Hi, we keep getting asked by people who look after steel ducts and floor plates for a way to find cracks and thin spots without cutting anything open. I'd like a compact tracked inspection robot: it runs on a battery, is driven by radio, steers with its two tracks and scans the surface under it. The eddy-current probe is already chosen. It's 14 mm across and 13 mm high, weighs up to 50 g and must ride 0.5 mm off the surface. Cover a strip at least 60 mm wide at 200 mm a minute, with no gap wider than the probe. Log the distance in steps of 2 mm or finer, even when the tracks slip.

It has to go through a hatch 170 mm wide and 200 mm high. Keep it under 400 mm long and 2 kg. It meets 5 mm seams and 10 degree ramps, travels at 80 mm/s and turns on the spot. The floors are dry but gritty, at 5 to 35 °C, and the operator should be able to clear a jammed track without tools. He also needs a view ahead, a warning of obstacles at both ends and one switch that stops everything. People will lean on it: allow 100 N on the top, on the tail and on whatever guards its sides, and a 55 N upward snatch on one side. Supply is 7.4 V at 6.5 W on average, for 1.5 hours. Customers charge from a 15 V adapter with a 5.5 x 2.1 mm plug.

We'll build about ten a year, each to a customer's order. We're a small precision workshop: there's no money for moulds, and one fitter builds each robot. Parts and outside work should stay under €2,500 apiece.

---

Places are given as x from the nose edge of the side plates toward the tail, y from the middle plane, and z from the floor, in mm.

**1. What the ramp and the leaning hand ask**

At an estimated 1.6 kg, a 10° ramp needs 1.6 × 9.81 × sin 10° = 2.7 N from both tracks together. That is small. The hard case is 100 N on a side guard. It lies outboard of the track, so one track carries about 115 N, nearly all of it on the middle roller.

**2. One probe that sweeps**

- A fixed row would need five probes at 14 mm pitch, each with its own skid and amplifier. The cost aim speaks against that.
- A cross slide would put its guides in the grit beside the floor.
- So one probe swings at 35 mm radius under a disc, which covers 70 mm. The spindle's two bearings sit 38 mm or more above the floor.

An N20 gearmotor (100 rpm) drives it through 18 and 54 teeth, at 200°/s. A 320° sweep takes 1.6 s. At 4 mm/s the widest gap is 2 × 1.6 × 4 = 12.8 mm, under the probe's 14. With about 1 N on the floor and a friction of 0.5, the shoe needs 1 × 0.5 × 35 = 18 N mm; the drive gives 80.

The probe stands on a zirconia skid 0.5 mm thick, which is its lift-off. A sprung arm and a gimbal keep the skid flat on the work. A post on the disc meets a lug at 165° each way, so the scanner finds its zero without another sensor. A slip ring saves the probe's lead from twisting.

**3. Two long motors in a narrow body**

Each 25 mm gearmotor is 57 mm long with a 12 mm shaft. Back to back they take 138 mm, which leaves 16 mm a side under the hatch's 170 for track, plates and guard. So they lie across the robot one behind the other, at x 35 and 145, above the tracks. Each has a notch in a side bar.

**4. Tracks that come off as units**

The tracks turn at different speeds, so they share no shaft. Each track sits between a 2 mm side plate and a 3 mm bogie plate. The belt is a stock double-sided T2.5, 10 mm wide, because a moulded track needs a tool.

The first roller stands 1 mm clear of a flat floor. The tracks then bear on 43 mm against a 56 mm gauge, which eases turning. That roller also slides, to tension the belt or free it.

Each side plate hangs on two hinges and can swing out 15° to pass a stone or be cleared by hand. Two corner springs hold it shut with 2 × 44 N × 6.5 mm = 570 N mm. The front tyre's push, about 21 N at the motor's rated torque and 24 mm from the hinge, opens it with about 510. At peak torque that push rises to about 27 N and 650 N mm, and then even the robot's weight, about another 110, leaves only 30 to keep the plate shut. With 60 % of that weight, at a ramp's foot, it falls 14 short, so the corner springs must be made stiffer.

**5. A sprung tyre in front, gears behind**

Gears hold their ratio, but a stone can jam them. A tyred wheel on a sprung arm rides over grit, takes up wear and lets the far track go when it is lifted. There is room for only one arm: a mirrored one for the rear motor would have its pivot at x 71, inside the first. The arm goes to the nose, which meets the dirt first. The rear gets a 32-tooth aluminium gear on a 28-tooth acetal one. The tyre and its drum are 48 and 42 mm, the gears' pitch diameters, so both tracks run alike.

- Speed: 69 rpm × 48/42 × 70 mm = 92 mm/s.
- Pull: 0.21 N m × 42/48 ÷ 11.1 mm = 16.5 N per track.
- Tyre load: two model-car shocks at 21 N on a 28 mm lever, over 73 mm, give 16 N; the arm's weight adds about 1.
- In the worse direction, friction lifts the tyre: 17 ÷ (1 + 0.5 × 35/73) = 13.7 N. At a dusty 0.5 that still passes 13 N to the track.
- A track slips on the floor at about 7.8 N × 0.8 = 6 N, so the floor gives way before the drive.

**6. A stiff middle, light ends**

Two milled 6061 bars, pocketed 8.5 mm deep in their 10 mm for the mass limit, carry 3 mm uprights. One dowel hole places each upright, and a slot takes up the scatter at the other. Printed nylon alone would creep under the constant spring loads at the bearings and let the gear centres wander.

**7. Distance that ignores track slip**

Two 28 mm omni wheels on a sprung arm follow the floor and roll sideways in turns. A 32-pole ring and a two-channel sensor give 88 mm ÷ 64 = 1.4 mm a count. A gyro measures turns, because the tracks scrub.

**8. Covers and guards without moulds**

At ten a year the covers, trays, rails and brackets are printed in PA12. Each rail is two strips bolted round the brackets' dovetails. The brackets also reach under the hood's screws, so a push on a rail goes into the frame at two places.

**9. Power and leads**

A 7.4 V, 1,500 mAh pack holds 11.1 Wh, or 1.7 h at 6.5 W. It feeds a 3 A resettable fuse, then the lit switch, then the main board. The tail board holds the charger, which works only between 0 and 40 °C. The nose carries the camera, two lamps and two range sensors; the tail has a third. The tail housing bulges round the scanner, and the bulge has a lid, so every lead is laid in with its plugs on. The loom runs outside the near flank, which costs 7 mm of width.

**Making**

- Bars: milled in two set-ups, then drilled and tapped from below for the deck's screws.
- Plates, uprights, cheeks, deck: laser-cut; bearing and dowel seats reamed.
- Shafts, posts, cups, wheels, rollers: turned; cross holes drilled in jigs.
- Gears: turned blanks, hobbed.
- Covers, trays, scanner and odometer arms, rails, brackets: sintered nylon; the outer covers are sanded and painted.
- Springs: coiled. One hinge leaf: laser-cut, its knuckle curled. Boards: four-layer FR4.
- Bought: motors, shocks, belts, sprockets, bearings, hinges, omni wheels, slip ring, sensors, pack.

**Assembly and service**

1. Build the swing arm with its motor and tyred wheel.
2. Screw the gears' guard post to the near upright, and dowel the uprights to their bars. Stand arm, ties and spacers in the near side, close with the far side, and add the shocks.
3. Build and tension each track on the bench, then hang it on its studs and hinges.
4. Lay in the rear gear and slide in the rear motor's cartridge. It comes out again after its plug, three screws and the gear's set screw.
5. Hang scanner and tail board under the deck; fit deck, housing, odometer, leads, lid, disc and probe.
6. Fit tray and main board, and test on a limited supply.
7. Fit battery and its foam, end covers and rails, and the hood last.

**Check against the brief**

- Strip, rate, gaps: met on paper, with 70 mm, 240 mm a minute and 12.8 mm. The 1.2 mm to spare allows 0.3 s for each reversal, or about 1 s at the asked 200 mm a minute. Reversing time and smooth creep at 4 mm/s are to be tested.
- Probe and lift-off: met; the skid sets 0.5 mm.
- Distance steps: met, 1.4 mm against 2.
- Hatch and length: met. It is about 147 mm wide over the loom, 174 high and 360 long, against 170, 200 and 400.
- Mass: met at the estimated 1.6 kg against 2; weigh the first one.
- 5 mm seams: clearance met, as 6 mm passes under the bogie plates; the climb itself is to be tested.
- 10° ramps: met on paper. At the foot the tracks may carry only 60 % of the weight; 0.6 × 15.7 N × 0.5 = 4.7 N of grip on dust still beats 2.7. Above about 11° I expect the tail skirt to scuff.
- Speed: met, 92 mm/s at 7.2 V against 80.
- Turning on the spot: to be tested. I expect about 3 N per track.
- Clearing a track without tools: the plate swings out by hand; to be tested with gloves.
- Grit and temperature: not shown. The flanks are open for access and the rear gears exposed; the gears need a cover, which isn't in the model yet, and the rest is to be tested. Charging covers 5 to 35 °C. The gears could also nip a finger that reaches in to clear the near track. The rear cross spacer blocks their mesh from the tail, and a post on the near upright blocks it from the nose, each within 3 mm of the teeth. Beside the mesh, gaps up to 8 mm high stay open, which the same cover must close. Until then the operator switches off before he reaches in.
- View and warnings: met, with the camera and three range sensors. Radio inside a steel duct: to be tested.
- Stop: the switch cuts the motors' supply, but there is no brake, so holding on a ramp is to be tested; if it rolls, the drives need one.
- 100 N on a rail: missed at its outer edge, 8.5 mm outside the belt. There 850 N mm tips the robot against its weight's 15.7 N × 33 mm = 518, so the rails must be narrower or the tracks wider apart. Strength is to be tested. The rail sees 45 N × 81 mm ÷ 424 mm³ = 9 MPa, but the strut that carries the middle roller sees 115 N × 24 mm ÷ 13.5 mm³ = 200 MPa, against a yield of about 275.
- 100 N on the hood: to be tested, once its 1.6 mm roof is worked out.
- 100 N on the tail: to be tested. It drives the odometer wheels to their stop with about 95 N, for which their rollers and arm have still to be worked out. A crushed lithium pack can catch fire, so three ribs across the cover stand on the side bars and lead the load past the pack, with 2 mm of foam between. One rib alone, with 12 mm of the roof, would see 100 N × 70 mm ÷ 4 ÷ 99 mm³ = 18 MPa and sag about 0.7 mm, which the foam takes up.
- 55 N snatch: to be tested, after a sum for the brackets' tongues and dovetails.
- 7.4 V, 6.5 W, 1.5 h: met on paper with a new pack, 1.7 h; an aged pack, 5 °C and the average draw are to be tested. The 1.5 h take 9.75 of its 11.1 Wh; if it gives less, it must be larger.
- Charging plug: met, with a 5.5 x 2.1 mm jack rated 24 V for the 15 V adapter.
- €2,500 and one fitter: not costed; parts and outside work must be priced and his hours counted. The single probe, stock belts, model-car shocks and printed covers serve it.

A loom wired the wrong way round could destroy the main board, so a P-channel MOSFET in the board's supply input blocks a reversed supply. At 3 A and 20 mΩ it costs 0.06 V. The loom's polarity is still checked before power goes on.

design.py (build123d, millimetres) builds the pieces and their assembly, and ends with product, the parts list, where each made piece names the folder of its shop programs. Its other words: bodies: what moves as one, the first standing still; joins: how the copies of a body hold; joints: a tree, each at 0 in the pose drawn; holds_by: the pair that keeps a setting, or hand, or load; lifted: off the floor for this move; stops: copies that meet at the end of a range; loops: pins that close a linkage; couples: gears, screws, belts and cables; rolls: how it runs on the floor; springs: their two ends; cables: drawn only; order: each copy with the way it comes from, and how far; show: about six seconds of the product at work; along: threaded on before the wire is fixed; in_place: wound, tied or threaded where it sits; yearly: how many are made in a year; spec: the ratings, loads, sizes and flows of such a product; drives: what moves each axis; tools: tool points with their payload. Part 1 of 4:

FILE: design.py
import math
from itertools import accumulate

from build123d import *


# X runs from nose to tail, from the nose edge of the side plates. The near side is -Y. Pairs are (x, z) unless they lie in plan.


def toward(start, length, angle):
    return start[0] + length * math.cos(math.radians(angle)), start[1] + length * math.sin(math.radians(angle))


# Standards
PITCH = {1.6: 0.35, 2: 0.4, 3: 0.5, 4: 0.7}
CLEAR = {1.6: 1.8, 3: 3.4, 4: 4.5}
SUNK_HEAD, SOCKET_HEAD = {3: 6.3, 4: 8.4}, {3: 6.72, 4: 8}  # ISO 7046; ISO 10642 M3 and DIN 7991 M4
NUT = {3: (5.5, 2.4), 4: (7, 3.2)}  # across flats, height
INSERT_D, INSERT_L, INSERT_HOLE_L = 4, 4, 6.5  # M3 heat-set insert
CLINCH_HOLE = 4.2  # M3 self-clinching nut
SMALL_CLIP, CIRCLIP = (3.2, 0.65), (7.6, 0.9)  # grooves for DIN 6799 3.2 and DIN 471 8
EDGE = 0.3  # lead-in chamfer
END_PLAY = 0.1
SEAT_FIT, ACETAL_FIT = 0.01, 0.05  # interference in metal and in acetal
PILOT_D, PILOT_FIT, RUNNING_FIT = 5, 0.05, 0.1  # the pilots of posts and shafts, their play, and that of plastic on a shaft
GLUE_GAP = 0.02
SMALL_BEARING, LARGE_BEARING = (4, 8, 9.2, 3, 0.6), (5, 10, 11.6, 4, 0.8)  # MF84ZZ and MF105-2RS: bore, outside, flange, width, the flange's thickness
(SMALL_W, SMALL_LIP), (LARGE_W, LARGE_LIP) = SMALL_BEARING[3:], LARGE_BEARING[3:]
SIDES = (-1, 1)

# Side bars; what differs between them stands under -1 for the near bar and 1 for the far one
BAR_IN, BAR_OUT = 30, 40
BAR_X, BAR_Z = (-18, 301), (66, 88)
LUGS, LUG_Z = [(3, 12), (156, 171)], 53  # hang behind the side plate, which rests on them
NOTCH_X, NOTCH_Z = {-1: (21.5, 52), 1: (130, 159.5)}, 68.5  # a motor lies in each
BRIDGE_X, BRIDGE_Z = {-1: (LUGS[0][1], 55), 1: (127, LUGS[1][0])}, 60.5  # carries the bar past its notch, above the hinges' nuts
POCKET_Z, POCKET_DEEP, MILL_R = (68, 86), 8.5, 3.5
BAR_POCKETS = [(-6.5, 2.5), (66, 93), (102, 120), (263, 280), (288, 298)]
POCKETS = {-1: [(*x, POCKET_Z[0]) for x in BAR_POCKETS + [(129, 161), (178, 194), (202, 240)]],
           1: [(*x, POCKET_Z[0]) for x in BAR_POCKETS + [(22.5, 41.5)]] + [(171, 194, 75), (202, 232, 75)]}  # from, to and lower edge
DOWELS, DOWEL, DOWEL_HOLE = [(x, 83.5) for x in (56.5, 124.5)], (3, 8), 6.5  # locate the uprights
DOWEL_SLOT = (4, DOWEL[0] + 0.04)  # length and width: the rear dowel places an upright, and the front one, in this slot, only keeps it from turning
UPRIGHT_SCREW = (61.5, 71)
SPACER_AT, SPACER_D, SLEEVE_L = [(x, 59) for x in (7.5, 163)], 7, 8
STUD_D, STUD_THREAD = 4, (47.5, 56)  # each cross spacer ends in two studs, which pass the lugs and the side plates
CORNER_SPRING_D, CORNER_SPRING_WIRE, CORNER_SPRING_L = 6.6, 1.1, 11  # presses a side plate onto its lug
CORNER_SPRING_FREE, CORNER_SPRING_COILS = 13.3, 4.5
WASHER_T = 0.5
TOMMY_D = 2.5  # a cross hole by which a rod is held against its nuts or screws
DECK_SCREW_X, DECK_SCREW_Y, DECK_TAP = (198, 244, 284), 35, 9

# Side plates and their hinges
PLATE_T, PLATE_Z = 2, (10, 65.5)
PLATE_IN = BAR_OUT - PLATE_T
PLATE = [(0, PLATE_Z[0]), (157, PLATE_Z[0]), (171, 38), (171, PLATE_Z[1]), (0, PLATE_Z[1])]
PLATE_SPARE_HOLES, SPARE_D, PLATE_DRAIN = [(73, 53), (145, 52.5), (156, 45), (165.5, 39), (156, 30.5), (144.7, 22)], 4, ((58.5, 16.5), 6)
HINGES, HINGE_L, HINGE_W, HINGE_T, KNUCKLE_D, HINGE_PIN = [(x, PLATE_Z[1]) for x in (32, 111)], 42, 28, 1, 4.4, 2.5
HINGE_PITCH = (27, 19)
FRONT_HINGE_X, REAR_HINGE_X = ([x + s * HINGE_PITCH[0] / 2 for s in SIDES] for x, _ in HINGES)
HINGE_LOW, HINGE_HIGH = (PLATE_Z[1] + s * HINGE_PITCH[1] / 2 for s in SIDES)
HINGE_AXIS = 2.3  # above the face that the leaves lie on
FLAG, FLAG_NECK, CURL = (10, 20), 3, 295  # the near front hinge's upper leaf stands beside the motor: its width and height, that of its neck, and the knuckle's angle
FLAG_SCREWS = [(HINGES[0][0] - (HINGE_L - FLAG[0]) / 2, z) for z in (73, 81.5)]
PLATE_SWING, STUD_SLOT = 15, STUD_D + 0.3  # a plate swings out until the tops of its two slots meet the studs
STUD_SLOT_TOP = PLATE_Z[1] - (PLATE_Z[1] - SPACER_AT[0][1] - (STUD_D - PILOT_FIT) / 2 - (HINGE_AXIS + PLATE_T) * math.sin(math.radians(PLATE_SWING))) / math.cos(math.radians(PLATE_SWING))

# Running gear. Each side plate carries one whole track, between itself and a bogie plate. The front drum drives the far track and the rear drum the near one
TRACK_PITCH, TRACK_TEETH, SPROCKET_TEETH, TRACK_W, TRACK_T, TRACK_Y = 2.5, 142, 28, 10, 2, 28  # double-sided T2.5 belts
TRACK_R = TRACK_PITCH * SPROCKET_TEETH / (2 * math.pi)
ROW_X, ROW_Z, ROW_PITCH = 34.7, 39, 27.5
FRONT_DRUM, *BOGIE_POSTS, REAR_DRUM = [(ROW_X + k * ROW_PITCH, ROW_Z) for k in range(5)]
DRUMS = [FRONT_DRUM, REAR_DRUM]
ROLLER_D, ROLLER_FLANGE, ROLLER_L, IDLER_FLANGE = 20.3, 22.6, 13, 25  # rollers and idlers bend the belt no more than its sprocket does
ROAD_Z = ROLLER_D / 2 + TRACK_T
ROADS = [(29.9, ROAD_Z + 1), (108, ROAD_Z), (151, ROAD_Z)]  # the first stands clear of a flat floor, which eases turning
TENSION = (1.5, 12)  # the first roller slides so far forward to tension the belt, and so far back to free it
BOGIE_IN, BOGIE_T, BOGIE_LOBE, BEARING_LOBE, PILOT_L = 6, 3, 6, 8, 2.8
BOGIE_OUT = BOGIE_IN + BOGIE_T
NOSE_TIE_AT, NOSE_TIE_END = (6, 19), 47
DRUM_SEAT, FLAT, DRUM_FLAT = 6, 0.5, (TRACK_Y - 4, TRACK_Y + 4)
ROLLER_IN, ROLLER_OUT = TRACK_Y - ROLLER_L / 2, TRACK_Y + ROLLER_L / 2
POST_TAP, POST_MOUTH, SHOCK_TAP = 7, 5.2, 14

# The drives: at the rear two spur gears, and at the front a tyred wheel and a plain drum of the gears' pitch diameters
DRIVE_MODULE, DRIVE_TEETH, DRUM_TEETH, DRIVE_BACKLASH = 1.5, 32, 28, 0.18
DRIVE_D, DRUM_D, TYRE_CORD = DRIVE_MODULE * DRIVE_TEETH, DRIVE_MODULE * DRUM_TEETH, 3
DRIVE_GEAR_Y, DRIVE_GEAR_W, DRIVE_GEAR_L, DRIVE_GEAR_SCREW, KEY_HOLE, TYRE_Y = 14, 7, 12, 9.2, 6, 18
DRUM_Y, DRUM_GEAR_W, DRUM_HUB_Y, DRUM_HUB_D = ROLLER_IN - LARGE_LIP - 0.5, 6, 10, 12.5  # a drum's outer face clears the rollers' bearings
DRUM_PIN, DRUM_PIN_Y, DRUM_HOLES = (2, 12), 12.2, (26, 8, 6)  # the last: circle, diameter and count
DRUM_ROOM = DRUM_D / 2 + DRIVE_MODULE + 0.5  # the drum gear passes the near rear lug when its side plate is drawn off

# Uprights, motors, swing arm and shocks
UPRIGHT_T, UPRIGHT_X, UPRIGHT_Z = 3, (51.5, 165), (67, 136)
UPRIGHT_IN = BAR_IN - UPRIGHT_T
WING_X, WING_Z = 234, 74  # the far upright runs on toward the tail
FAR_WINDOWS = [(83, 102, 29, 44), (135, 119, 40, 20)]  # middle and size
CABLE_NOTCH_X, CABLE_NOTCH_Z, CABLE_GAP = (110, 152), 130, 0.6
TIE_AT, TIE_D, TIE_END = (57.5, 126), 8, 37
CABLE_TIE_AT, TIE_HOLE = (157, 115), (160, 107)
GUARD_AT, GUARD_L = (2 * REAR_DRUM[0] - SPACER_AT[1][0], SPACER_AT[1][1]), 15  # a post blocks the rear gears' mesh from the nose, as the rear cross spacer does from the tail
GUARD_EAR = [(121.5, UPRIGHT_Z[0]), (121.5, 54.5), (127, 54.5), (140.5, UPRIGHT_Z[0])]  # carries the post, and lets the drum gear pass
PIVOT, PIN, ARM_SWING = (108, 95), (61, 99.5), (-2, 8)
CHEEK_T, CHEEK_IN = 3, (-9, 21)
POSTS, POST_AF = [(73, 89), (90, 102)], 5.5
PIVOT_D, PIN_D, PIN_END = 6, 5, 49
MOTOR_AT, REAR_MOTOR_AT = ((x, z + (DRIVE_D + DRUM_D) / 2) for x, z in DRUMS)
MOTOR_FACE, MOTOR_D, MOTOR_BOLTS, MOTOR_SHAFT = 13, 25, 17, 4  # 25 mm gearhead: two M3 at 17, 4 mm D shaft
MOTOR_L = (19, 23, 7, 8)  # gearhead, can, end bell, encoder
CUP_D, CUP_BOLTS, CUP_SPIGOT, CUP_WALL, CUP_FLANGE, CUP_SCREWS = 28, 35, 27, 2, 4.5, (0, 180)  # the last are angles
ARCH, ARCH_BOLTS, ARCH_SCREWS, CUP_VENT = (47, 3, 7.5), 40, (-45, 0, 45), (12, 15, 60)  # the rear cup's flange (diameter, thickness, foot), its screws' angles from the top, and the vent (diameter, place, angle)
SHOCK_L, SHOCK_ANGLE, SHOCK_Y, EYE_W = 50, 31, 39, 6
SHOCK_TOP = toward(PIN, SHOCK_L, SHOCK_ANGLE)
SPRING_FROM, SPRING_L, SPRING_D, SPRING_WIRE = 24, 14, 15.4, 1.2
SPRING_FREE, SPRING_COILS = 24, 3.5
BUSH_END, CLIP_Y = SHOCK_Y + EYE_W / 2 + 0.2, SHOCK_Y + EYE_W / 2 + END_PLAY

# End covers and battery
COVER_Y, COVER_H, COVER_SEAM, COVER_WALL = 45, 20, 77, 2
COVER_SLOPE, COVER_CORNER, COVER_BEVEL = (17.5, 10.5), (10, 7), 3.5
NOSE_X, NOSE_L, TAIL_X, TAIL_L = -1, 43, 248, 63
COVER_SCREW = (10, 5)  # from the open end and from the seam
NOSE_SEATS, SEAT_L = {"camera": ([0], 10), "lamp": ([-13, 13], 5), "range": ([-26, 26], 8)}, 6  # places across and diameter
BULKHEAD_T, BULKHEAD_NOTCH = 1.2, (12, 12)  # keeps the slack of the leads in the nose
BATTERY_X, BATTERY, BATTERY_PLAY = 264, (34, 52, 17), 0.4
BATTERY_AT = (BATTERY_X + BATTERY[0] / 2, 0)
PAD_T, PAD_FREE = 2, 3  # the foam on the battery, squeezed and free
ROOF_RIB_T = 4
RIM_T, RIM_H, RIM_FLOOR, RIM_FLARE, DECK_WINDOW = 2.2, 8, 1.2, (1.2, 3), (30, 46, 2.5)  # the battery's tray, and the window that takes its pegs

# Deck and tail housing
DECK_T, DECK_X = 2, (172, BAR_X[1])
DECK_Z = BAR_Z[0] - DECK_T
HOUSING_X, HOUSING_Z, HOUSING_WALL, HOUSING_TOP = (172, 316), 26, 2, 2.5
SCAN_X, BULGE_R, BULGE_Z, BULGE_END, BULGE_BLEND = 221, 69, (22, 54), 274, 14
LID_END, LID_Z, LID_GAP = 264, BULGE_Z[1] - HOUSING_WALL, 0.3  # the top of the near bulge is a lid, under which the cables and their plugs are laid in
LID_SCREWS = [(SCAN_X + s * 25, -55) for s in SIDES]
SKIRT_X, SKIRT_Y, SKIRT_Z, SKIRT_ARCH = (272.5, 303), 43, 11, 288
FOOT_AT = (180, 50)
SWITCH_AT, SWITCH_HOLE, SWITCH_KEY = (301, 43.5), 20, (2, 10.9)  # the rocker switch's panel hole, and its key's width and reach
CHARGE_NECK, CHARGE_FLATS = 12, 11  # a 5.5 x 2.1 barrel socket on the far flank, opposite the switch
RIBBON_SLOT, RIBBON_SLOT_L, LEAD_HOLE = (213, 50.5), 17, (182, -49)
LOOM_ANGLE, LOOM_Z = 228, 46  # the loom enters the bulge clear of the swinging plate
TAIL_RANGE_Z = 46
TAIL_STUD_X, TAIL_STUD_Y = 252.5, 20
TAIL_BOARD_AT, TAIL_BOARD = 267.5, (55, 54)
TAIL_BOARD_Z = DECK_Z - SLEEVE_L
TAIL_SOCKETS = {"ribbon": (268.5, -20), "loom": (245, 0), "switch": (274.5, -7), "scanner": (244.5, 14), "probe": (254, 8), "odometer": (275, 19.5), "range": (275, 7), "charge": (263, 22)}
BATTERY_SOCKET, BATTERY_PINS, WARMTH_SOCKET = (254, -10), 5, (254, 0)  # an XT30, and the socket of the charger's thermistor, stand up through the deck
SENSE_AT = (199, 19)

# Scanner
DISC_R, DISC_T, PROBE_R, PROBE_D, PROBE_L, LIFT_OFF, SWEEP = 45, 2, 35, 14, 13, 0.5, 160
HOME, HOME_POST = 165, (40, 4, 2)  # where the scanner meets its stop; the post's inner radius, side and height
MODULE, GEAR_TEETH, PINION_TEETH, BACKLASH = 1, 54, 18, 0.08
GEAR_Z, GEAR_W, GEAR_HOLES, PINION_L, PINION_SCREW = 27, 5, (35, 10, 6), 8.6, 6.7
GEAR_SPAN, SCAN_MOTOR_ANGLE = MODULE * (GEAR_TEETH + PINION_TEETH) / 2, 200
SCAN_MOTOR = toward((SCAN_X, 0), GEAR_SPAN, SCAN_MOTOR_ANGLE)
BARREL_D, BARREL_Z, BARREL_BOLTS, BARREL_TAP, DISC_BOLTS, DISC_SINK, SPINDLE_PILOT = 28, 40, 22, 7, 16, 1, 10
SCAN_BEARING, SCAN_BEARING_Z = (8, 16, 5), (38.5, 46)  # 688; the lower one stands proud, and pilots the motor's plate
SLIP_RING_D, SLIP_RING_Z, SLIP_FLANGE, ROTOR_D, ROTOR_Z = 12.5, 54, 1.5, 4.1, 47  # a capsule slip ring in the barrel's top
BARREL_L = DECK_Z - SLIP_FLANGE - BARREL_Z
N20_BOLTS, N20_TAP, N20_WASHER_T, N20_BOSS, N20_SHAFT, N20_SHAFT_L = 9, 2.2, 0.3, 4, 3, 10  # the N20 gearmotor's face
PROBE_PIVOT, PROBE_FORK_Y, PROBE_SWING, LUG_R = (32, 16), 7, 6, 5  # the probe's arm, from the scanner's axis: 7 up and down at the probe
PROBE_ARM_Z, PROBE_STOP_X, LEAD_WINDOW = (10.5, 13.5), -13, (16, 39, 6)  # the last: inner and outer radius, and width
SKID_D, SHOE_R, SHOE_H, SHOE_RIM, SOCKET_R, PROBE_SCREW_ANGLE = 18, (10, 19), 6, 0.6, 9, 135  # the skid is a ceramic disc as thick as the lift-off
GIMBAL_Z, GIMBAL, GIMBAL_T, GIMBAL_H, GIMBAL_PIN, GIMBAL_PLAY = 11, 24, 3, 4, (2, 6), 0.25  # its pins' height, and its inside, wall and depth
GIMBAL_SEAT, GIMBAL_EYE = 1.9, 2.4  # a pin's grooved half bites into the ring, and its smooth half turns in the shoe or the arm
SHOE_PITCH, SHOE_ROLL = 12, 7.7  # the shoe's rim meets the arm's prongs
PROBE_SCREW_R, PROBE_SCREW_Z, KEY_NOTCH = PROBE_D / 2 + 5, 10, 2  # the set screw's boss leaves a wall of 1.5 round its insert
PROBE_SPRING_X, PROBE_SPRING_D, PROBE_SPRING_WIRE, PROBE_SPRING_COILS, PROBE_SPRING_FREE = 17, 5, 0.4, 5, 13
PROBE_SPRING_L = BULGE_Z[0] - PROBE_ARM_Z[1]

# Odometer
ODO, ODO_Y, ODO_WHEEL_L = (283, 14), 25, 12
OMNI_ROWS, OMNI_COUNT, OMNI_R, OMNI_PIN = (4.6, 9.4), 4, 11.6, 1.2  # the omni wheels' rollers: their rows, number in each, circle and pin
ODO_SEAT = SMALL_BEARING[1] + 2 * GLUE_GAP  # room for retaining compound
ODO_PIVOT, ODO_SWING, ODO_RISE = (308, 17), (-22, 17), 7.5  # the wheels drop 9 and rise 7.5
ODO_TUBE_R, ODO_FORK_Y, ODO_SCREW_Y, ODO_LIP_X, ODO_WINDOW = 5.5, 16, 4.5, 297, (276, 292)
ODO_SPRING_X, ODO_SPRING_D, ODO_SPRING_WIRE, ODO_SPRING_COILS, ODO_SPRING_FREE, ODO_SPRING_L = 296, 6.5, 0.45, 9, 27, 16
ODO_SPRING_Z = ODO[1] + ODO_TUBE_R
MAGNET_R, MAGNET, HALL, HALL_GAP = 8, (20, 12, 1.5), (4, 10), 0.5  # a ring of 32 poles and a sensor of two channels: 1.4 mm a count, and the direction

# Hood, tray and main board
HOOD_X, HOOD_Y, HOOD_Z, HOOD_FLANGE, HOOD_WALL = (11, 181), 30, 142, 2.5, 1.6
HOOD_FOOT, HOOD_TOP, HOOD_TOP_Y, HOOD_H = (32, 172), (71.5, 133), 26, 32
HOOD_SCREW_IN, HOOD_SCREW_Y = 5, 21
HOOD_SCREWS = [(x, s * HOOD_SCREW_Y) for x in (HOOD_X[0] + HOOD_SCREW_IN, HOOD_X[1] - HOOD_SCREW_IN) for s in SIDES]
HOOD_SLOPE = math.degrees(math.atan2(HOOD_H, HOOD_FOOT[1] - HOOD_TOP[1]))
INDICATORS, INDICATOR_Y, HOOD_SLIT = [15 + 9 * k for k in range(3)], 14, (24, -7, 26, 2.5)  # measured down the rear slope
TRAY_T = HOOD_Z - HOOD_FLANGE - UPRIGHT_Z[1]
TRAY_SCREWS = [(72, 131), (160, 129)]
TRAY_WINDOWS = [(97, 0, 86, 39), (97, 0, 108, 25), (121, 0, 42, 54), (129, -25, 40, 4)]  # middle and size
GUIDE, GUIDE_BEND, GUIDE_W, GUIDE_H, GUIDE_T = [(4, 88), (13, 126), (42, 126)], 8, 10, 3, 1.5  # a channel leads the nose's leads round the front drive
GUIDE_TIES, NOSE_LEAD_D = (6, 4.5), 1.2  # a cable tie lies so far from each of its ends
GUIDE_WEB, GUIDE_WEB_T = (16, 35), 4  # it hangs on a web: from so far up its slope, to that x
GUIDE_SLOPE = math.degrees(math.atan2(GUIDE[1][1] - GUIDE[0][1], GUIDE[1][0] - GUIDE[0][0]))
BOARD_AT, BOARD, BOARD_T, BOARD_CORNER, BOARD_Z, BOARD_HOLES = 97, (110, 45), 1.6, 2, 144, (100, 37)
BOARD_SCREWS = [(BOARD_AT + i * BOARD_HOLES[0] / 2, j * BOARD_HOLES[1] / 2) for i in SIDES for j in SIDES]
MAIN_SOCKETS = {"nose": (48, 0), "front": (108, -18), "loom": (121, -18), "ribbon": (139, -8.5), "sense": (121, -9), "rear": (121, 18.5), "indicators": (142, 6.5)}
PLUG_H, RIBBON_WAYS, RIBBON_PITCH, LED_LEAD = 7, 10, 1.27, 1.27
INDICATOR_PLUG_PITCH = 1.5  # JST ZH, which fits neither motor's PH socket
NOSE_PLUG_WAYS, NOSE_PLUG_PITCH = 10, 2  # JST PH, with pin 1 on the far side
NOSE_PINS = {"camera": [3], "range": [5, 6], "lamp": [(10, 8), (10, 9)]}  # near one first: a sensor's signal, a lamp's cathode and anode

# A cable tie round the loom's two wires takes a pull off their plug: its head can't pass their hole in the housing
CABLE_TIE_BUNDLE = 3.5  # diameter of the bundle that it is drawn round
CABLE_TIE_W = 2.5  # strap width
CABLE_TIE_T = 1  # strap thickness
CABLE_TIE_HEAD_L = 5  # head length, along the strap
CABLE_TIE_HEAD_W = 4.7  # width over all, across the head or its screw eye
CABLE_TIE_HEAD_H = 3.6  # head height, outward from the bundle
CABLE_TIE_HOLE = 0  # screw hole in the eye, 0 without one
CABLE_TIE_EYE_T = 0  # thickness of the eye, 0 without one

# Guard rails and brackets
RAIL_L, RAIL_W, RAIL_H, RAIL_Y, RAIL_Z = 210, 10, 20, 36.5, 140
RAIL_BOLTS, RAIL_BOLT_Z, RAIL_GROOVE = (5, 105, 205), 5.5, (6, 2.5)
RAIL_POCKETS = [(27, 61), (64, 98), (112, 138), (141, 167)]
STANDOFF_X, STANDOFF_Z, STANDOFF_L = (6.5, 166.5), 72, 25
BRACKET_W, BRACKET_T, BRACKET_OFFSET, BRACKET_KNEE, BRACKET_R = 11, 4, 10.5, 63, 15
FOOT_T, FOOT_H = 5, 13
TONGUE_W, TONGUE_END = 7.5, 17  # each bracket reaches under a hood screw
DOVETAIL = (7, 11, 7, 4)  # neck, head, height, thickness


def steps(*rows):
    """Steps of (diameter, from, to), from rows that alternate between a place on the axis and the diameter that follows it."""
    return [(rows[k + 1], rows[k], rows[k + 2]) for k in range(0, len(rows) - 2, 2)]


def both_ways(middle, *rows):
    """Steps of a piece that is alike at both ends: its middle diameter, then places and diameters outward."""
    return steps(*[v if k % 2 else -v for k, v in enumerate(rows)][::-1], middle, *rows)


# Turned pieces, outside and bore
PILOT = PILOT_D - PILOT_FIT
PIVOT_SHOULDER, PIVOT_END = UPRIGHT_IN - LARGE_LIP - END_PLAY, UPRIGHT_IN - LARGE_LIP + LARGE_W
DRUM_SHOULDERS = BOGIE_OUT + LARGE_LIP + END_PLAY, PLATE_IN - LARGE_LIP - END_PLAY
DRUM_ENDS = BOGIE_OUT + LARGE_LIP - LARGE_W, PLATE_IN - LARGE_LIP + LARGE_W
ROAD_SHOULDER, ROLLER_CLIP_Y = ROLLER_IN - LARGE_LIP - END_PLAY, ROLLER_OUT + LARGE_LIP + END_PLAY
EYE_IN = SHOCK_Y - EYE_W / 2 - END_PLAY
CROSS_SPACER = both_ways(SPACER_D, BAR_IN, STUD_D - PILOT_FIT, STUD_THREAD[0], 3, STUD_THREAD[1])
SHOCK_TIE_PILOT = 6.5
SHOCK_TIE = both_ways(TIE_D, UPRIGHT_IN, SHOCK_TIE_PILOT - 0.2, BAR_IN - END_PLAY)
BOGIE_POST = steps(BOGIE_OUT - PILOT_L, PILOT, BOGIE_OUT, SPACER_D, PLATE_IN)
SHOCK_BUSH, SHOCK_BUSH_BORE = steps(0, 9, EYE_IN - BAR_IN, 5.95, BUSH_END - BAR_IN), steps(0, 4.1, BUSH_END - BAR_IN)
TIE_BAR = both_ways(TIE_D, UPRIGHT_IN, 3, UPRIGHT_IN + 1.5, 4, TIE_END)
NOSE_TIE = BOGIE_POST + steps(PLATE_IN, 3, PLATE_IN + 1.5, 4, NOSE_TIE_END)
DRUM_SHAFT = steps(DRUM_ENDS[0], LARGE_BEARING[0], DRUM_SHOULDERS[0], DRUM_SEAT - 0.02, DRUM_SHOULDERS[1], LARGE_BEARING[0], DRUM_ENDS[1])
ROAD_SHAFT = steps(BOGIE_OUT - PILOT_L, PILOT, BOGIE_OUT, 9, BOGIE_OUT + 2, 6.3, ROAD_SHOULDER, LARGE_BEARING[0], PLATE_IN - 1)
PIVOT_SHAFT = steps(-PIVOT_END, LARGE_BEARING[0], -PIVOT_SHOULDER, PIVOT_D - 0.02, CHEEK_IN[0], 8, CHEEK_IN[1], PIVOT_D - 0.02, PIVOT_SHOULDER, LARGE_BEARING[0], PIVOT_END)
SHOCK_PIN = steps(-PIN_END, 3.95, -EYE_IN, PIN_D - 0.02, CHEEK_IN[0], 6.5, CHEEK_IN[1], PIN_D - 0.02, EYE_IN, 3.95, PIN_END)
ROLLER, ROLLER_BORE = steps(0, ROLLER_FLANGE, 1, ROLLER_D, ROLLER_L - 1, ROLLER_FLANGE, ROLLER_L), steps(0, LARGE_BEARING[1] - ACETAL_FIT, ROLLER_L)
DRUM_L, IDLER_HUB, IDLER_L = (y - DRUM_HUB_Y for y in (DRUM_Y, ROLLER_IN, ROLLER_OUT))
IDLER, IDLER_BORE = steps(0, DRUM_HUB_D, IDLER_HUB, IDLER_FLANGE, IDLER_HUB + 1, ROLLER_D, IDLER_L - 1, IDLER_FLANGE, IDLER_L), steps(0, DRUM_SEAT, IDLER_L)
DRUM_GEAR, DRUM_GEAR_BORE = steps(0, DRUM_D + 2 * DRIVE_MODULE, DRUM_GEAR_W, DRUM_HUB_D, DRUM_L), steps(0, DRUM_SEAT, DRUM_L)
FRICTION_DRUM, FRICTION_DRUM_BORE = steps(0, DRUM_D, DRUM_GEAR_W, DRUM_HUB_D, DRUM_L), steps(0, DRUM_D - 4, DRUM_GEAR_W - 2, DRUM_SEAT, DRUM_L)
DRIVE_GEAR, DRIVE_WHEEL = (steps(0, d, DRIVE_GEAR_W, 12, DRIVE_GEAR_L) for d in (DRIVE_D + 2 * DRIVE_MODULE, DRIVE_D - TYRE_CORD))
DRIVE_GEAR_BORE = steps(0, 38.5, DRIVE_GEAR_W - 2, MOTOR_SHAFT + 0.02, DRIVE_GEAR_L)
CUP_L, REAR_CUP_L = MOTOR_FACE - CHEEK_IN[0], MOTOR_FACE + BAR_IN
CUP, REAR_CUP = steps(-2.5, CUP_SPIGOT - 0.03, 0, 42, CUP_FLANGE, CUP_D, CUP_L + CUP_WALL), steps(-ARCH[1], ARCH[0], 0, CUP_D, REAR_CUP_L + CUP_WALL)
CUP_BORE, REAR_CUP_BORE = (steps(rows[0][1], MOTOR_D + 0.2, length, 7.1, length + CUP_WALL) for rows, length in ((CUP, CUP_L), (REAR_CUP, REAR_CUP_L)))
BARREL, BARREL_SEAT = steps(0, BARREL_D, BARREL_L), SCAN_BEARING[1] - SEAT_FIT
LOWER_TOP, UPPER_TOP = (z + SCAN_BEARING[2] for z in SCAN_BEARING_Z)
BARREL_BORE = steps(0, BARREL_SEAT, LOWER_TOP - BARREL_Z, 14, SCAN_BEARING_Z[1] - BARREL_Z, BARREL_SEAT, UPPER_TOP - BARREL_Z, 16.5, BARREL_L)
SPINDLE_FLANGE, SPINDLE_Z = GEAR_Z + GEAR_W, (BULGE_Z[0] + 1, SLIP_RING_Z - 1)
SPINDLE = steps(SPINDLE_Z[0], SPINDLE_PILOT - PILOT_FIT, SPINDLE_FLANGE, 22, SPINDLE_FLANGE + 3.5, 9.6, SCAN_BEARING_Z[0], SCAN_BEARING[0], SPINDLE_Z[1])
SPINDLE_BORE = steps(SPINDLE_Z[0], 5.8, SPINDLE_Z[1])
GEAR, GEAR_BORE = steps(0, MODULE * (GEAR_TEETH + 2), GEAR_W), steps(0, SPINDLE_PILOT, GEAR_W)
PINION, PINION_BORE = steps(0, MODULE * (PINION_TEETH + 2), GEAR_W, 12, PINION_L), (N20_SHAFT + 0.05, GEAR_Z + PINION_L - BARREL_Z + N20_SHAFT_L)  # blind: the shaft's end is its stop
ODO_SHOULDER, ODO_WHEEL_Y = ODO_Y + SMALL_LIP - SMALL_W - END_PLAY, ODO_Y + SMALL_LIP + END_PLAY
ODO_CLIP_Y = ODO_WHEEL_Y + ODO_WHEEL_L + END_PLAY
ODO_AXLE = steps(-ODO_CLIP_Y + END_PLAY, SMALL_BEARING[0], -ODO_SHOULDER, 5, ODO_SHOULDER, SMALL_BEARING[0], ODO_WHEEL_Y, SMALL_BEARING[0] - RUNNING_FIT, ODO_CLIP_Y + 1.5)

UP, DOWN = (Align.CENTER, Align.CENTER, Align.MIN), (Align.CENTER, Align.CENTER, Align.MAX)


def contour(rows, inside=False):
    """The (radius, z) corners of a turned outside or bore, with a lead-in on every standing edge; a step lower than that is a cone."""
    way, points = -1 if inside else 1, []
    for k, (d, z0, z1) in enumerate(rows):
        for z, other, ahead in ((z0, k - 1, 1), (z1, k + 1, -1)):
            step = way * (d - rows[other][0]) / 2 if 0 <= other < len(rows) else 1
            c = min(EDGE, 0.3 * step, 0.3 * (z1 - z0))
            points += [(d / 2 - way * c, z), (d / 2, z + ahead * c)][::ahead] if step >= EDGE else [(d / 2, z + ahead * EDGE * (step > 0))]
    return points


def section(outside, bore=None):
    """Half the section of a turned piece."""
    back = contour(bore, True)[::-1] if bore else [(0, outside[-1][2]), (0, outside[0][1])]
    return Face(Wire.make_polygon([(r, 0, z) for r, z in contour(outside) + back]))


def block(x, y, z, mode=Mode.ADD):
    """A block between two values on each axis."""
    with Locations((sum(x) / 2, sum(y) / 2, sum(z) / 2)):
        Box(abs(x[1] - x[0]), abs(y[1] - y[0]), abs(z[1] - z[0]), mode=mode)


def tapped(d, deep):
    """A blind thread into -z: the tap drill goes three pitches deeper and leaves its point."""
    r, floor = (d - PITCH[d]) / 2, -deep - 3 * PITCH[d]
    return Solid.revolve(Face(Wire.make_polygon([(0, 0, 0), (d / 2, 0, 0), (d / 2, 0, -deep), (r, 0, -deep), (r, 0, floor), (0, 0, floor - 0.6 * r)])), 360, Axis.Z)


def sunk(d, deep, head=None):
    """A clearance hole into -z for a countersunk screw."""
    r, head = CLEAR[d] / 2, (head or SUNK_HEAD[d]) / 2
    return Solid.revolve(Face(Wire.make_polygon([(0, 0, 0), (head, 0, 0), (r, 0, r - head), (r, 0, -deep), (0, 0, -deep)])), 360, Axis.Z)


def flank(at, y, turn=0):
    """A place on a flank, with z pointing out of the robot."""
    return Location((at[0], y, at[1]), (90 if y < 0 else -90, 0, turn))


def inward(at, y, turn=0):
    return Location((at[0], y, at[1]), (-90 if y < 0 else 90, 0, turn))


def across(at, y=0, turn=0):
    """A place on a cross axis, with z pointing to the far side."""
    return Location((at[0], y, at[1]), (-90, 0, turn))


def sideways(at, side, turn=0):
    """A place in the robot's middle plane, with z pointing to that side."""
    return Location((at[0], 0, at[1]), (-90 * side, 0, turn))


def upended(x, y, z):
    return Location((x, y, z), (180, 0, 0))


def standing(y):
    """Stands a flat piece up, with its underside at y and its thickness toward the near side."""
    return Location((0, y, 0), (90, 0, 0))


def radial(z, r, angle=180):
    """A place on a hub's rim, with z pointing outward."""
    return Location((0, 0, z), (0, 0, angle)) * Location((r, 0, 0), (0, 90, 0))


def circle_of(d, count, start=0):
    return [toward((0, 0), d / 2, start + k * 360 / count) for k in range(count)]


# ---------------------------------------------------------------- frame


def bar_holes(side):
    """A side bar's cross holes: those tapped M4, and those tapped M3 for the hinges."""
    nose = [(NOSE_X - COVER_SCREW[0], COVER_SEAM + s * COVER_SCREW[1]) for s in SIDES]
    m4 = nose + [(x, STANDOFF_Z) for x in STANDOFF_X] + [(TAIL_X + COVER_SCREW[0], COVER_SEAM + COVER_SCREW[1])]
    front = FLAG_SCREWS if side < 0 else [(x, HINGE_HIGH) for x in FRONT_HINGE_X]
    return m4, front + [(x, HINGE_HIGH) for x in REAR_HINGE_X]


def side_bar(side):
    """Lies flat, inner face down."""
    thick, notch = BAR_OUT - BAR_IN, NOTCH_X[side]
    m4, m3 = bar_holes(side)
    with BuildPart() as bar:
        with BuildSketch() as outline:
            with Locations((BAR_X[0], BAR_Z[0])):
                Rectangle(BAR_X[1] - BAR_X[0], BAR_Z[1] - BAR_Z[0], align=Align.MIN)
            for (x0, x1), z in (*[(lug, LUG_Z) for lug in LUGS], (BRIDGE_X[side], BRIDGE_Z)):
                with Locations((x0, z)):
                    Rectangle(x1 - x0, BAR_Z[0] - z, align=Align.MIN)
            roots = [v for v in outline.vertices() if BAR_X[0] < v.X < LUGS[1][1] - 1 and (abs(v.Y - BAR_Z[0]) < 0.01 or v.Y > LUG_Z + 1 and round(v.X) in LUGS[0] + LUGS[1])]
            fillet(roots, MILL_R)
            with Locations((LUGS[1][1] + MILL_R, BAR_Z[0])):  # a relief lets the deck lie close behind the rear lug
                Circle(MILL_R, mode=Mode.SUBTRACT)
            if side < 0:
                with Locations(REAR_DRUM):
                    Circle(DRUM_ROOM, mode=Mode.SUBTRACT)
            with Locations((notch[0], NOTCH_Z)):
                RectangleRounded(notch[1] - notch[0], 40, MILL_R, align=Align.MIN, mode=Mode.SUBTRACT)
        extrude(amount=thick)
        block(BAR_X, (LUG_Z, BAR_Z[0]), (thick - PLATE_T, thick), Mode.SUBTRACT)  # rebate for the side plate
        with BuildSketch():
            for x0, x1, z0 in POCKETS[side]:
                with Locations((x0, z0)):
                    RectangleRounded(x1 - x0, POCKET_Z[1] - z0, MILL_R, align=Align.MIN)
        extrude(amount=POCKET_DEEP, mode=Mode.SUBTRACT)
        for places, d in ((m4, 4), (m3, 3), ([UPRIGHT_SCREW], CLEAR[3])):
            with Locations(*places):
                Hole(d / 2)
        with Locations(*[upended(*at, 0) for at in SPACER_AT]):
            CounterSinkHole(STUD_D / 2, STUD_D / 2 + EDGE, counter_sink_angle=90)
        with Locations(*[upended(*at, 0) for at in DOWELS]):
            CounterSinkHole(DOWEL[0] / 2 - SEAT_FIT / 2, DOWEL[0] / 2 + EDGE, DOWEL_HOLE - 1, 90)
            Hole(DOWEL[0] / 2 - 0.1, DOWEL_HOLE)
        with Locations(*[Location((x, BAR_Z[0], DECK_SCREW_Y - BAR_IN), (90, 0, 0)) for x in DECK_SCREW_X]):
            add(tapped(3, DECK_TAP), mode=Mode.SUBTRACT)
    return bar.part


def make_near_bar():
    return side_bar(-1)


def make_far_bar():
    with BuildPart() as bar:
        add(side_bar(1))
        mirror(about=Plane.XY, mode=Mode.REPLACE)
    return bar.part


def seats(places, d, thick):
    """Reamed seats with a lead-in on both faces."""
    with Locations(*[(x, y, thick) for x, y in places]):
        CounterSinkHole(d / 2, d / 2 + EDGE, counter_sink_angle=90)
    with Locations(*[upended(x, y, 0) for x, y in places]):
        CounterSinkHole(d / 2, d / 2 + EDGE, counter_sink_angle=90)


def make_side_plate():
    with BuildPart() as plate:
        with BuildSketch() as outline:
            Polygon(*PLATE, align=None)
            fillet(outline.vertices().sort_by_distance((0, 0, 0))[0], 6)
            fillet([v for v in outline.vertices() if v.X > 6.5 or v.Y > NOSE_TIE_AT[1]], 2)
            with Locations(*[(x, HINGE_LOW) for x in FRONT_HINGE_X + REAR_HINGE_X]):
                Circle(CLEAR[3] / 2, mode=Mode.SUBTRACT)
            with Locations(NOSE_TIE_AT):
                Circle(CLEAR[4] / 2, mode=Mode.SUBTRACT)
            with Locations(*PLATE_SPARE_HOLES):
                Circle(SPARE_D / 2, mode=Mode.SUBTRACT)
            with Locations(PLATE_DRAIN[0]):
                Circle(PLATE_DRAIN[1] / 2, mode=Mode.SUBTRACT)
            for x, z in SPACER_AT:
                top = STUD_SLOT_TOP - STUD_SLOT / 2
                SlotCenterPoint((x, (z + top) / 2), (x, top), STUD_SLOT, mode=Mode.SUBTRACT)
        extrude(amount=PLATE_T)
        seats(DRUMS, LARGE_BEARING[1] - SEAT_FIT, PLATE_T)
        with Locations(*[(*at, PLATE_T) for at in BOGIE_POSTS]):
            add(sunk(4, PLATE_T, SOCKET_HEAD[4]), mode=Mode.SUBTRACT)
    return plate.part


def make_far_side_plate():
    with BuildPart() as plate:
        add(make_side_plate())
        mirror(about=Plane.XY.offset(PLATE_T / 2), mode=Mode.REPLACE)
    return plate.part


def leaf_blank(knuckle):
    """The relieved leaf's flat, from the middle of its hinge; knuckle: how far it runs on below the hinge's axis."""
    (x, z), (wide, high) = HINGES[0], FLAG
    with BuildSketch() as blank:
        Polygon((-HINGE_L / 2, -knuckle), (-END_PLAY, -knuckle), (-END_PLAY, FLAG_NECK), (wide - HINGE_L / 2, FLAG_NECK), (wide - HINGE_L / 2, high), (-HINGE_L / 2, high), align=None)
        fillet(blank.vertices().group_by(Axis.Y)[-1], 2.5)
        fillet(blank.vertices().sort_by_distance((wide - HINGE_L / 2, FLAG_NECK))[0], 1.5)
        with Locations(*[(u - x, v - z) for u, v in FLAG_SCREWS]):
            Circle(CLEAR[3] / 2, mode=Mode.SUBTRACT)
    return blank.sketch


def make_relieved_leaf():
    """Takes the place of a bought hinge's upper leaf, which would stand in the front motor's way; its curled knuckle slides onto the lower leaf's pin."""
    with BuildPart() as leaf:
        extrude(leaf_blank(0), HINGE_T, dir=(0, 0, 1))
        with BuildSketch(Plane.XZ):
            with Locations((-HINGE_L / 2, 0)):
                Rectangle(HINGE_L / 2 - END_PLAY, HINGE_T, align=Align.MIN)
        revolve(axis=Axis((0, 0, HINGE_AXIS), (-1, 0, 0)), revolution_arc=CURL)
    return leaf.part


def upright(outline, holes, windows, inner_face):
    """holes: (x, z, diameter); inner_face: turns a place into one on the face that looks into the robot."""
    reach, play = math.dist(PIVOT, PIN), 0.5
    rest, end = math.degrees(math.atan2(PIN[1] - PIVOT[1], PIN[0] - PIVOT[0])), math.degrees(play / reach)
    with BuildPart() as plate:
        with BuildSketch() as flat:
            Polygon(*outline, align=None)
            fillet(flat.vertices(), 2.5)
            for x, z, d in [(*TIE_AT, CLEAR[4]), (*SHOCK_TOP, SHOCK_TIE_PILOT), *[(*at, CLEAR[3]) for at in (*TRAY_SCREWS, UPRIGHT_SCREW)], *holes]:
                with Locations((x, z)):
                    Circle(d / 2, mode=Mode.SUBTRACT)
            for x, z, w, h in windows:
                with Locations((x, z)):
                    RectangleRounded(w, h, 5, mode=Mode.SUBTRACT)
            SlotArc(Edge.make_three_point_arc(*[toward(PIVOT, reach, rest - a) for a in (ARM_SWING[0] + end, 0, ARM_SWING[1] - end)]), PIN_D + 2 * play, mode=Mode.SUBTRACT)  # its ends stop the arm; at work the pin floats
        extrude(amount=UPRIGHT_T)
        with BuildSketch():
            with Locations(DOWELS[0]):
                SlotOverall(*DOWEL_SLOT)
        extrude(amount=UPRIGHT_T, mode=Mode.SUBTRACT)
        chamfer(plate.edges(Select.LAST).group_by(lambda e: abs(e.center().Z - inner_face(0, 0).position.Z))[-1], EDGE)  # lead-in toward the bar
        seats([PIVOT], LARGE_BEARING[1] - SEAT_FIT, UPRIGHT_T)
        seats([DOWELS[1]], DOWEL[0] + 0.02, UPRIGHT_T)
        with Locations(*[inner_face(x, HINGE_HIGH) for x in REAR_HINGE_X]):
            add(sunk(3, UPRIGHT_T, SOCKET_HEAD[3]), mode=Mode.SUBTRACT)
    return plate.part


def make_near_upright():
    (x0, x1), (z0, z1), (n0, n1) = UPRIGHT_X, UPRIGHT_Z, CABLE_NOTCH_X
    outline = [(x0, z0), *GUARD_EAR, (x1, z0), (x1, z1), (n1, z1), (n1, CABLE_NOTCH_Z), (n0, CABLE_NOTCH_Z), (n0, z1), (x0, z1)]
    holes = [*[(*at, SPARE_D) for at in (CABLE_TIE_AT, TIE_HOLE)], (*GUARD_AT, CLEAR[3])]
    return upright(outline, holes, [], lambda x, z: upended(x, z, 0))


def rear_cup_screws():
    return [toward(REAR_MOTOR_AT, ARCH_BOLTS / 2, 90 + angle) for angle in ARCH_SCREWS]


def make_far_upright():
    (x0, x1), (z0, z1) = UPRIGHT_X, UPRIGHT_Z
    outline = [(x0, z0), (x1, z0), (x1, WING_Z), (WING_X, WING_Z), (WING_X, z1), (x0, z1)]
    holes = [(*REAR_MOTOR_AT, CUP_D + 0.2), *[(*at, CLINCH_HOLE) for at in rear_cup_screws()]]
    return upright(outline, holes, FAR_WINDOWS, lambda x, z: Location((x, z, UPRIGHT_T)))


def make_deck():
    with BuildPart() as deck:
        with BuildSketch():
            with Locations((sum(DECK_X) / 2, 0)):
                RectangleRounded(DECK_X[1] - DECK_X[0], 2 * BAR_OUT, 2)
            with Locations(*[(x, s * DECK_SCREW_Y) for x in DECK_SCREW_X for s in SIDES], *[(TAIL_STUD_X, s * TAIL_STUD_Y) for s in SIDES]):
                Circle(CLEAR[3] / 2, mode=Mode.SUBTRACT)
            with Locations((SCAN_X, 0)):
                Circle(SLIP_RING_D / 2 + 0.2, mode=Mode.SUBTRACT)  # the slip ring
                with Locations(*circle_of(BARREL_BOLTS, 3, SCAN_MOTOR_ANGLE + 60)):
                    Circle(CLEAR[3] / 2, mode=Mode.SUBTRACT)
            with Locations(SCAN_MOTOR):
                Circle(9, mode=Mode.SUBTRACT)  # the scanner motor's encoder
            with Locations((Vector(BATTERY_SOCKET) + Vector(WARMTH_SOCKET)) / 2):
                RectangleRounded(14, 9 + math.dist(BATTERY_SOCKET, WARMTH_SOCKET), 2, mode=Mode.SUBTRACT)  # the battery's plugs
            with Locations(BATTERY_AT):
                RectangleRounded(*DECK_WINDOW, mode=Mode.SUBTRACT)
        extrude(amount=DECK_T)
    return deck.part


def piloted(rows):
    """A post or shaft whose pilot is screwed into a bogie plate."""
    with BuildPart() as rod:
        revolve(section(rows), Axis.Z)
        with Locations(upended(0, 0, rows[0][1])):
            add(tapped(3, POST_TAP), mode=Mode.SUBTRACT)
    return rod.part


def turned(outside, bore=None):
    with BuildPart() as piece:
        revolve(section(outside, bore), Axis.Z)
    return piece.part


def grooved(outside, bore, groove, places):
    with BuildPart() as piece:
        revolve(section(outside, bore), Axis.Z)
        for z in places:
            with BuildSketch(Plane.XY.offset(z)):
                Circle(groove[0])
                Circle(groove[0] / 2, mode=Mode.SUBTRACT)
            extrude(amount=groove[1], mode=Mode.SUBTRACT)
    return piece.part


def both_grooves(y):
    """Where the grooves for two small clips begin, whose inner faces lie at y on each side."""
    return -y - SMALL_CLIP[1], y


def coil(outer, wire, length):
    with BuildPart() as spring:
        Cylinder(outer / 2, length, align=UP)
        Hole(outer / 2 - wire)
    return spring.part


def make_corner_spring():
    return coil(CORNER_SPRING_D, CORNER_SPRING_WIRE, CORNER_SPRING_L)


def make_cross_spacer():
    with BuildPart() as rod:
        revolve(section(CROSS_SPACER), Axis.Z)
        with Locations(radial(0, 0)):
            Hole(TOMMY_D / 2)
    return rod.part


def make_shock_tie():
    with BuildPart() as rod:
        revolve(section(SHOCK_TIE), Axis.Z)
        with Locations((0, 0, SHOCK_TIE[-1][2]), upended(0, 0, SHOCK_TIE[0][1])):
            add(tapped(4, SHOCK_TAP), mode=Mode.SUBTRACT)
        with Locations(radial(0, 0)):
            Hole(TOMMY_D / 2)
    return rod.part


def make_tie_bar():
    return turned(TIE_BAR)


def make_nose_tie():
    return piloted(NOSE_TIE)


# ---------------------------------------------------------------- running gear and drives


def make_drum_shaft():
    with BuildPart() as shaft:
        revolve(section(DRUM_SHAFT), Axis.Z)
        block((-DRUM_SEAT, FLAT - DRUM_SEAT / 2), (-DRUM_SEAT, DRUM_SEAT), DRUM_FLAT, Mode.SUBTRACT)  # flat for the sprocket's set screw
        with Locations(radial(DRUM_PIN_Y, 0)):
            Hole(DRUM_PIN[0] / 2)
    return shaft.part


def make_road_shaft():
    with BuildPart() as shaft:
        add(grooved(ROAD_SHAFT, None, SMALL_CLIP, [ROLLER_CLIP_Y]))
        with Locations(upended(0, 0, ROAD_SHAFT[0][1])):
            add(tapped(3, POST_TAP), mode=Mode.SUBTRACT)
    return shaft.part


def make_roller():
    return turned(ROLLER, ROLLER_BORE)


def make_idler():
    with BuildPart() as idler:
        revolve(section(IDLER, IDLER_BORE), Axis.Z)
        with Locations(radial(DRUM_PIN_Y - DRUM_HUB_Y, 0)):
            Hole(DRUM_PIN[0] / 2)
    return idler.part


def make_bogie_plate():
    """A truss from seat to seat."""
    slot = [(ROADS[0][0] + shift, ROADS[0][1]) for shift in (-TENSION[0], TENSION[1])]
    struts = [DRUMS, slot, (NOSE_TIE_AT, slot[0]), (FRONT_DRUM, slot[0]), (BOGIE_POSTS[0], slot[1]), (BOGIE_POSTS[2], ROADS[1]), (REAR_DRUM, ROADS[2])]
    with BuildPart() as plate:
        with BuildSketch() as outline:
            for a, b in struts:
                SlotCenterPoint((Vector(a) + Vector(b)) / 2, b, 2 * BOGIE_LOBE - (0 if a[1] == b[1] else 3))
            with Locations(NOSE_TIE_AT, *ROADS[1:]):
                Circle(BOGIE_LOBE)
            with Locations(*DRUMS):
                Circle(BEARING_LOBE)
            SlotCenterPoint((Vector(slot[0]) + Vector(slot[1])) / 2, slot[1], PILOT_D + 0.2, mode=Mode.SUBTRACT)
        extrude(amount=BOGIE_T)
        seats(DRUMS, LARGE_BEARING[1] - SEAT_FIT, BOGIE_T)
        seats([NOSE_TIE_AT, *BOGIE_POSTS, *ROADS[1:]], PILOT_D, BOGIE_T)
    return plate.part


def make_bogie_post():
    with BuildPart() as post:
        add(piloted(BOGIE_POST))
        with Locations((0, 0, PLATE_IN)):
            add(tapped(4, POST_TAP + 1), mode=Mode.SUBTRACT)
            CounterSinkHole(2, POST_MOUTH / 2, 1, 90)  # clears the cone of the plate's screw
    return post.part

def involute(module, teeth, backlash):
    """The outline of a spur gear of 20 degrees, with a tooth on the x axis."""
    pitch = module * teeth / 2
    base, root, tip = pitch * math.cos(math.radians(20)), pitch - 1.25 * module, pitch + module
    rolled = lambda r: math.tan(math.acos(min(base / r, 1))) - math.acos(min(base / r, 1))
    half = lambda r: math.degrees((math.pi * module / 2 - backlash) / (2 * pitch) + rolled(pitch) - rolled(r))
    radii = [max(base, root) + (tip - max(base, root)) * k / 4 for k in range(5)]
    edges = []
    for k in range(teeth):
        at, gap = k * 360 / teeth, 180 / teeth
        for s in SIDES:
            edges.append(Edge.make_spline([Vector(toward((0, 0), r, at + s * half(r))) for r in radii]))
            if root < base:
                edges.append(Edge.make_line(*[toward((0, 0), r, at + s * half(base)) for r in (root, base)]))
        edges.append(Edge.make_three_point_arc(*[toward((0, 0), tip, at + s * half(tip)) for s in (-1, 0, 1)]))
        edges.append(Edge.make_three_point_arc(*[toward((0, 0), root, at + gap + s * (gap - half(radii[0]))) for s in (-1, 0, 1)]))
    return Face(Wire(edges))


def spur_gear(rows, bore, *teeth):
    """The first step is the toothed one, and the others are its hub; teeth: module, number and backlash."""
    (_, _, width), *hub = rows
    with BuildPart() as gear:
        extrude(involute(*teeth), width, dir=(0, 0, 1))
        if hub:
            revolve(section([(hub[0][0], 0, hub[0][2]), *hub[1:]]), Axis.Z)
        if bore:
            revolve(Face(Wire.make_polygon([(0, 0, 0), *[(r, 0, z) for r, z in contour(bore, True)], (0, 0, bore[-1][2])])), Axis.Z, mode=Mode.SUBTRACT)
    return gear.part


def drum(blank):
    circle, d, count = DRUM_HOLES
    with BuildPart() as wheel:
        add(blank)
        with Locations(*circle_of(circle, count, 30)):
            Hole(d / 2)
        with Locations(radial(DRUM_Y - DRUM_PIN_Y, 0)):
            Hole(DRUM_PIN[0] / 2)
    return wheel.part


def make_drum_gear():
    return drum(spur_gear(DRUM_GEAR, DRUM_GEAR_BORE, DRIVE_MODULE, DRUM_TEETH, DRIVE_BACKLASH))


def make_friction_drum():
    return drum(turned(FRICTION_DRUM, FRICTION_DRUM_BORE))


def bell(blank):
    """It reaches over the motor's screws, so that its rim lies near the gearhead's bearing."""
    with BuildPart() as wheel:
        add(blank)
        with Locations(radial(DRIVE_GEAR_SCREW, 0)):
            Cylinder(1.5, 8, align=UP, mode=Mode.SUBTRACT)
        with Locations(*circle_of(MOTOR_BOLTS, 2, 90)):  # a key reaches the motor's screws through these
            Hole(KEY_HOLE / 2)
    return wheel.part


def make_drive_gear():
    return bell(spur_gear(DRIVE_GEAR, DRIVE_GEAR_BORE, DRIVE_MODULE, DRIVE_TEETH, DRIVE_BACKLASH))


def make_drive_wheel():
    with BuildPart() as wheel:
        add(bell(turned(DRIVE_WHEEL, DRIVE_GEAR_BORE)))
        with Locations((0, 0, TYRE_Y - DRIVE_GEAR_Y)):
            Torus((DRIVE_D - TYRE_CORD) / 2, TYRE_CORD / 2, mode=Mode.SUBTRACT)
    return wheel.part


def motor_cup(outside, bore):
    with BuildPart() as cup:
        revolve(section(outside, bore), Axis.Z)
        with Locations(*circle_of(MOTOR_BOLTS, 2)):
            Hole(CLEAR[3] / 2)
    return cup.part


def arch_waste():
    """What is milled off the rear cup's flange, so that the rest stands above the far bar."""
    d, _, foot = ARCH
    with BuildSketch() as waste:
        with Locations((foot, 0)):
            Rectangle(d, 2 * d, align=(Align.MAX, Align.CENTER))
        Circle(CUP_D / 2, mode=Mode.SUBTRACT)
        fillet(waste.vertices().sort_by_distance((0, 0, 0))[:2], MILL_R)
    return waste.sketch


def make_rear_cup():
    """With its motor it is a cartridge: slacken the gear's set screw, take out three screws, and it draws out to the far side."""
    with BuildPart() as cup:
        add(motor_cup(REAR_CUP, REAR_CUP_BORE))
        extrude(arch_waste(), ARCH[1], dir=(0, 0, -1), mode=Mode.SUBTRACT)
        with Locations(*[toward((0, 0), ARCH_BOLTS / 2, angle) for angle in ARCH_SCREWS]):
            Hole(CLEAR[3] / 2)
        with Locations(radial(CUP_VENT[1], 0, CUP_VENT[2])):  # lies over the motor's cooling holes
            Hole(CUP_VENT[0] / 2)
    return cup.part


# ---------------------------------------------------------------- swing arm


def make_motor_cup():
    with BuildPart() as cup:
        add(motor_cup(CUP, CUP_BORE))
        with Locations(*[toward((0, 0), CUP_BOLTS / 2, angle) for angle in CUP_SCREWS]):
            Hole(1.5)
    return cup.part


def cup_screws():
    return [toward(MOTOR_AT, CUP_BOLTS / 2, angle) for angle in CUP_SCREWS]


def cheek(with_motor):
    lobes = [(PIVOT, 8), (PIN, 6), *[(at, 5) for at in POSTS]]
    if with_motor:
        lobes += [(MOTOR_AT, 17), (cup_screws()[1], 5)]
    with BuildPart() as plate:
        with BuildSketch():
            make_hull([Edge.make_circle(r, Plane((*at, 0))) for at, r in lobes])
            with Locations(*POSTS, *cup_screws() * with_motor):
                Circle(CLEAR[3] / 2, mode=Mode.SUBTRACT)
            if with_motor:
                with Locations(MOTOR_AT):
                    Circle(CUP_SPIGOT / 2 + 0.1, mode=Mode.SUBTRACT)
        extrude(amount=CHEEK_T)
        seats([PIVOT], PIVOT_D, CHEEK_T)
        seats([PIN], PIN_D, CHEEK_T)
    return plate.part


def make_motor_cheek():
    return cheek(True)


def make_far_cheek():
    return cheek(False)


def make_pivot_shaft():
    return turned(PIVOT_SHAFT)


def make_shock_pin():
    return grooved(SHOCK_PIN, None, SMALL_CLIP, both_grooves(CLIP_Y))


def make_shock_bush():
    return turned(SHOCK_BUSH, SHOCK_BUSH_BORE)


def make_shock_spring():
    return coil(SPRING_D, SPRING_WIRE, SPRING_L)


# ---------------------------------------------------------------- scanner and odometer


def make_scanner_barrel():
    with BuildPart() as barrel:
        revolve(section(BARREL, BARREL_BORE), Axis.Z)
        for x, y in circle_of(BARREL_BOLTS, 3, 60):
            with Locations((x, y, BARREL_L), upended(x, y, 0)):
                add(tapped(3, BARREL_TAP), mode=Mode.SUBTRACT)
    return barrel.part


def make_scanner_plate():
    """Its two reamed holes, on the lower bearing and the motor's boss, set the gears' centres."""
    with BuildPart() as plate:
        with BuildSketch():
            make_hull([Edge.make_circle(BARREL_D / 2 + 2), Edge.make_circle(8.5, Plane((GEAR_SPAN, 0, 0)))])
            with Locations(*circle_of(BARREL_BOLTS, 3, 60)):
                Circle(CLEAR[3] / 2, mode=Mode.SUBTRACT)
            with Locations(*[(GEAR_SPAN + x, y) for x, y in circle_of(N20_BOLTS, 2, 90)]):
                Circle(CLEAR[1.6] / 2, mode=Mode.SUBTRACT)
        extrude(amount=DECK_T)
        seats([(0, 0)], SCAN_BEARING[1] + 0.02, DECK_T)
        seats([(GEAR_SPAN, 0)], N20_BOSS + 0.02, DECK_T)
    return plate.part


def make_spindle():
    with BuildPart() as spindle:
        add(grooved(SPINDLE, SPINDLE_BORE, CIRCLIP, [UPPER_TOP + END_PLAY]))
        with Locations(*[(x, y, SPINDLE_FLANGE) for x, y in circle_of(DISC_BOLTS, 3)]):
            Hole(1.5)
    return spindle.part


def make_gear():
    circle, d, count = GEAR_HOLES
    with BuildPart() as gear:
        add(spur_gear(GEAR, GEAR_BORE, MODULE, GEAR_TEETH, BACKLASH))
        with Locations(*circle_of(DISC_BOLTS, 3)):
            Hole(CLEAR[3] / 2)
        with Locations(*circle_of(circle, count, 30)):
            Hole(d / 2)
    return gear.part


def make_pinion():
    d, deep = PINION_BORE
    with BuildPart() as pinion:
        add(spur_gear(PINION, None, MODULE, PINION_TEETH, BACKLASH))
        with Locations((0, 0, PINION_L)):
            CounterSinkHole(d / 2, d / 2 + EDGE, deep, 90)
        with Locations(radial(PINION_SCREW, 0)):
            Cylinder(1, 8, align=UP, mode=Mode.SUBTRACT)
    return pinion.part


def spigot(outer, wire, align=UP):
    """Keeps the end of a coil spring in place."""
    Cylinder(outer / 2 - wire - 0.3, 1.5, align=align)
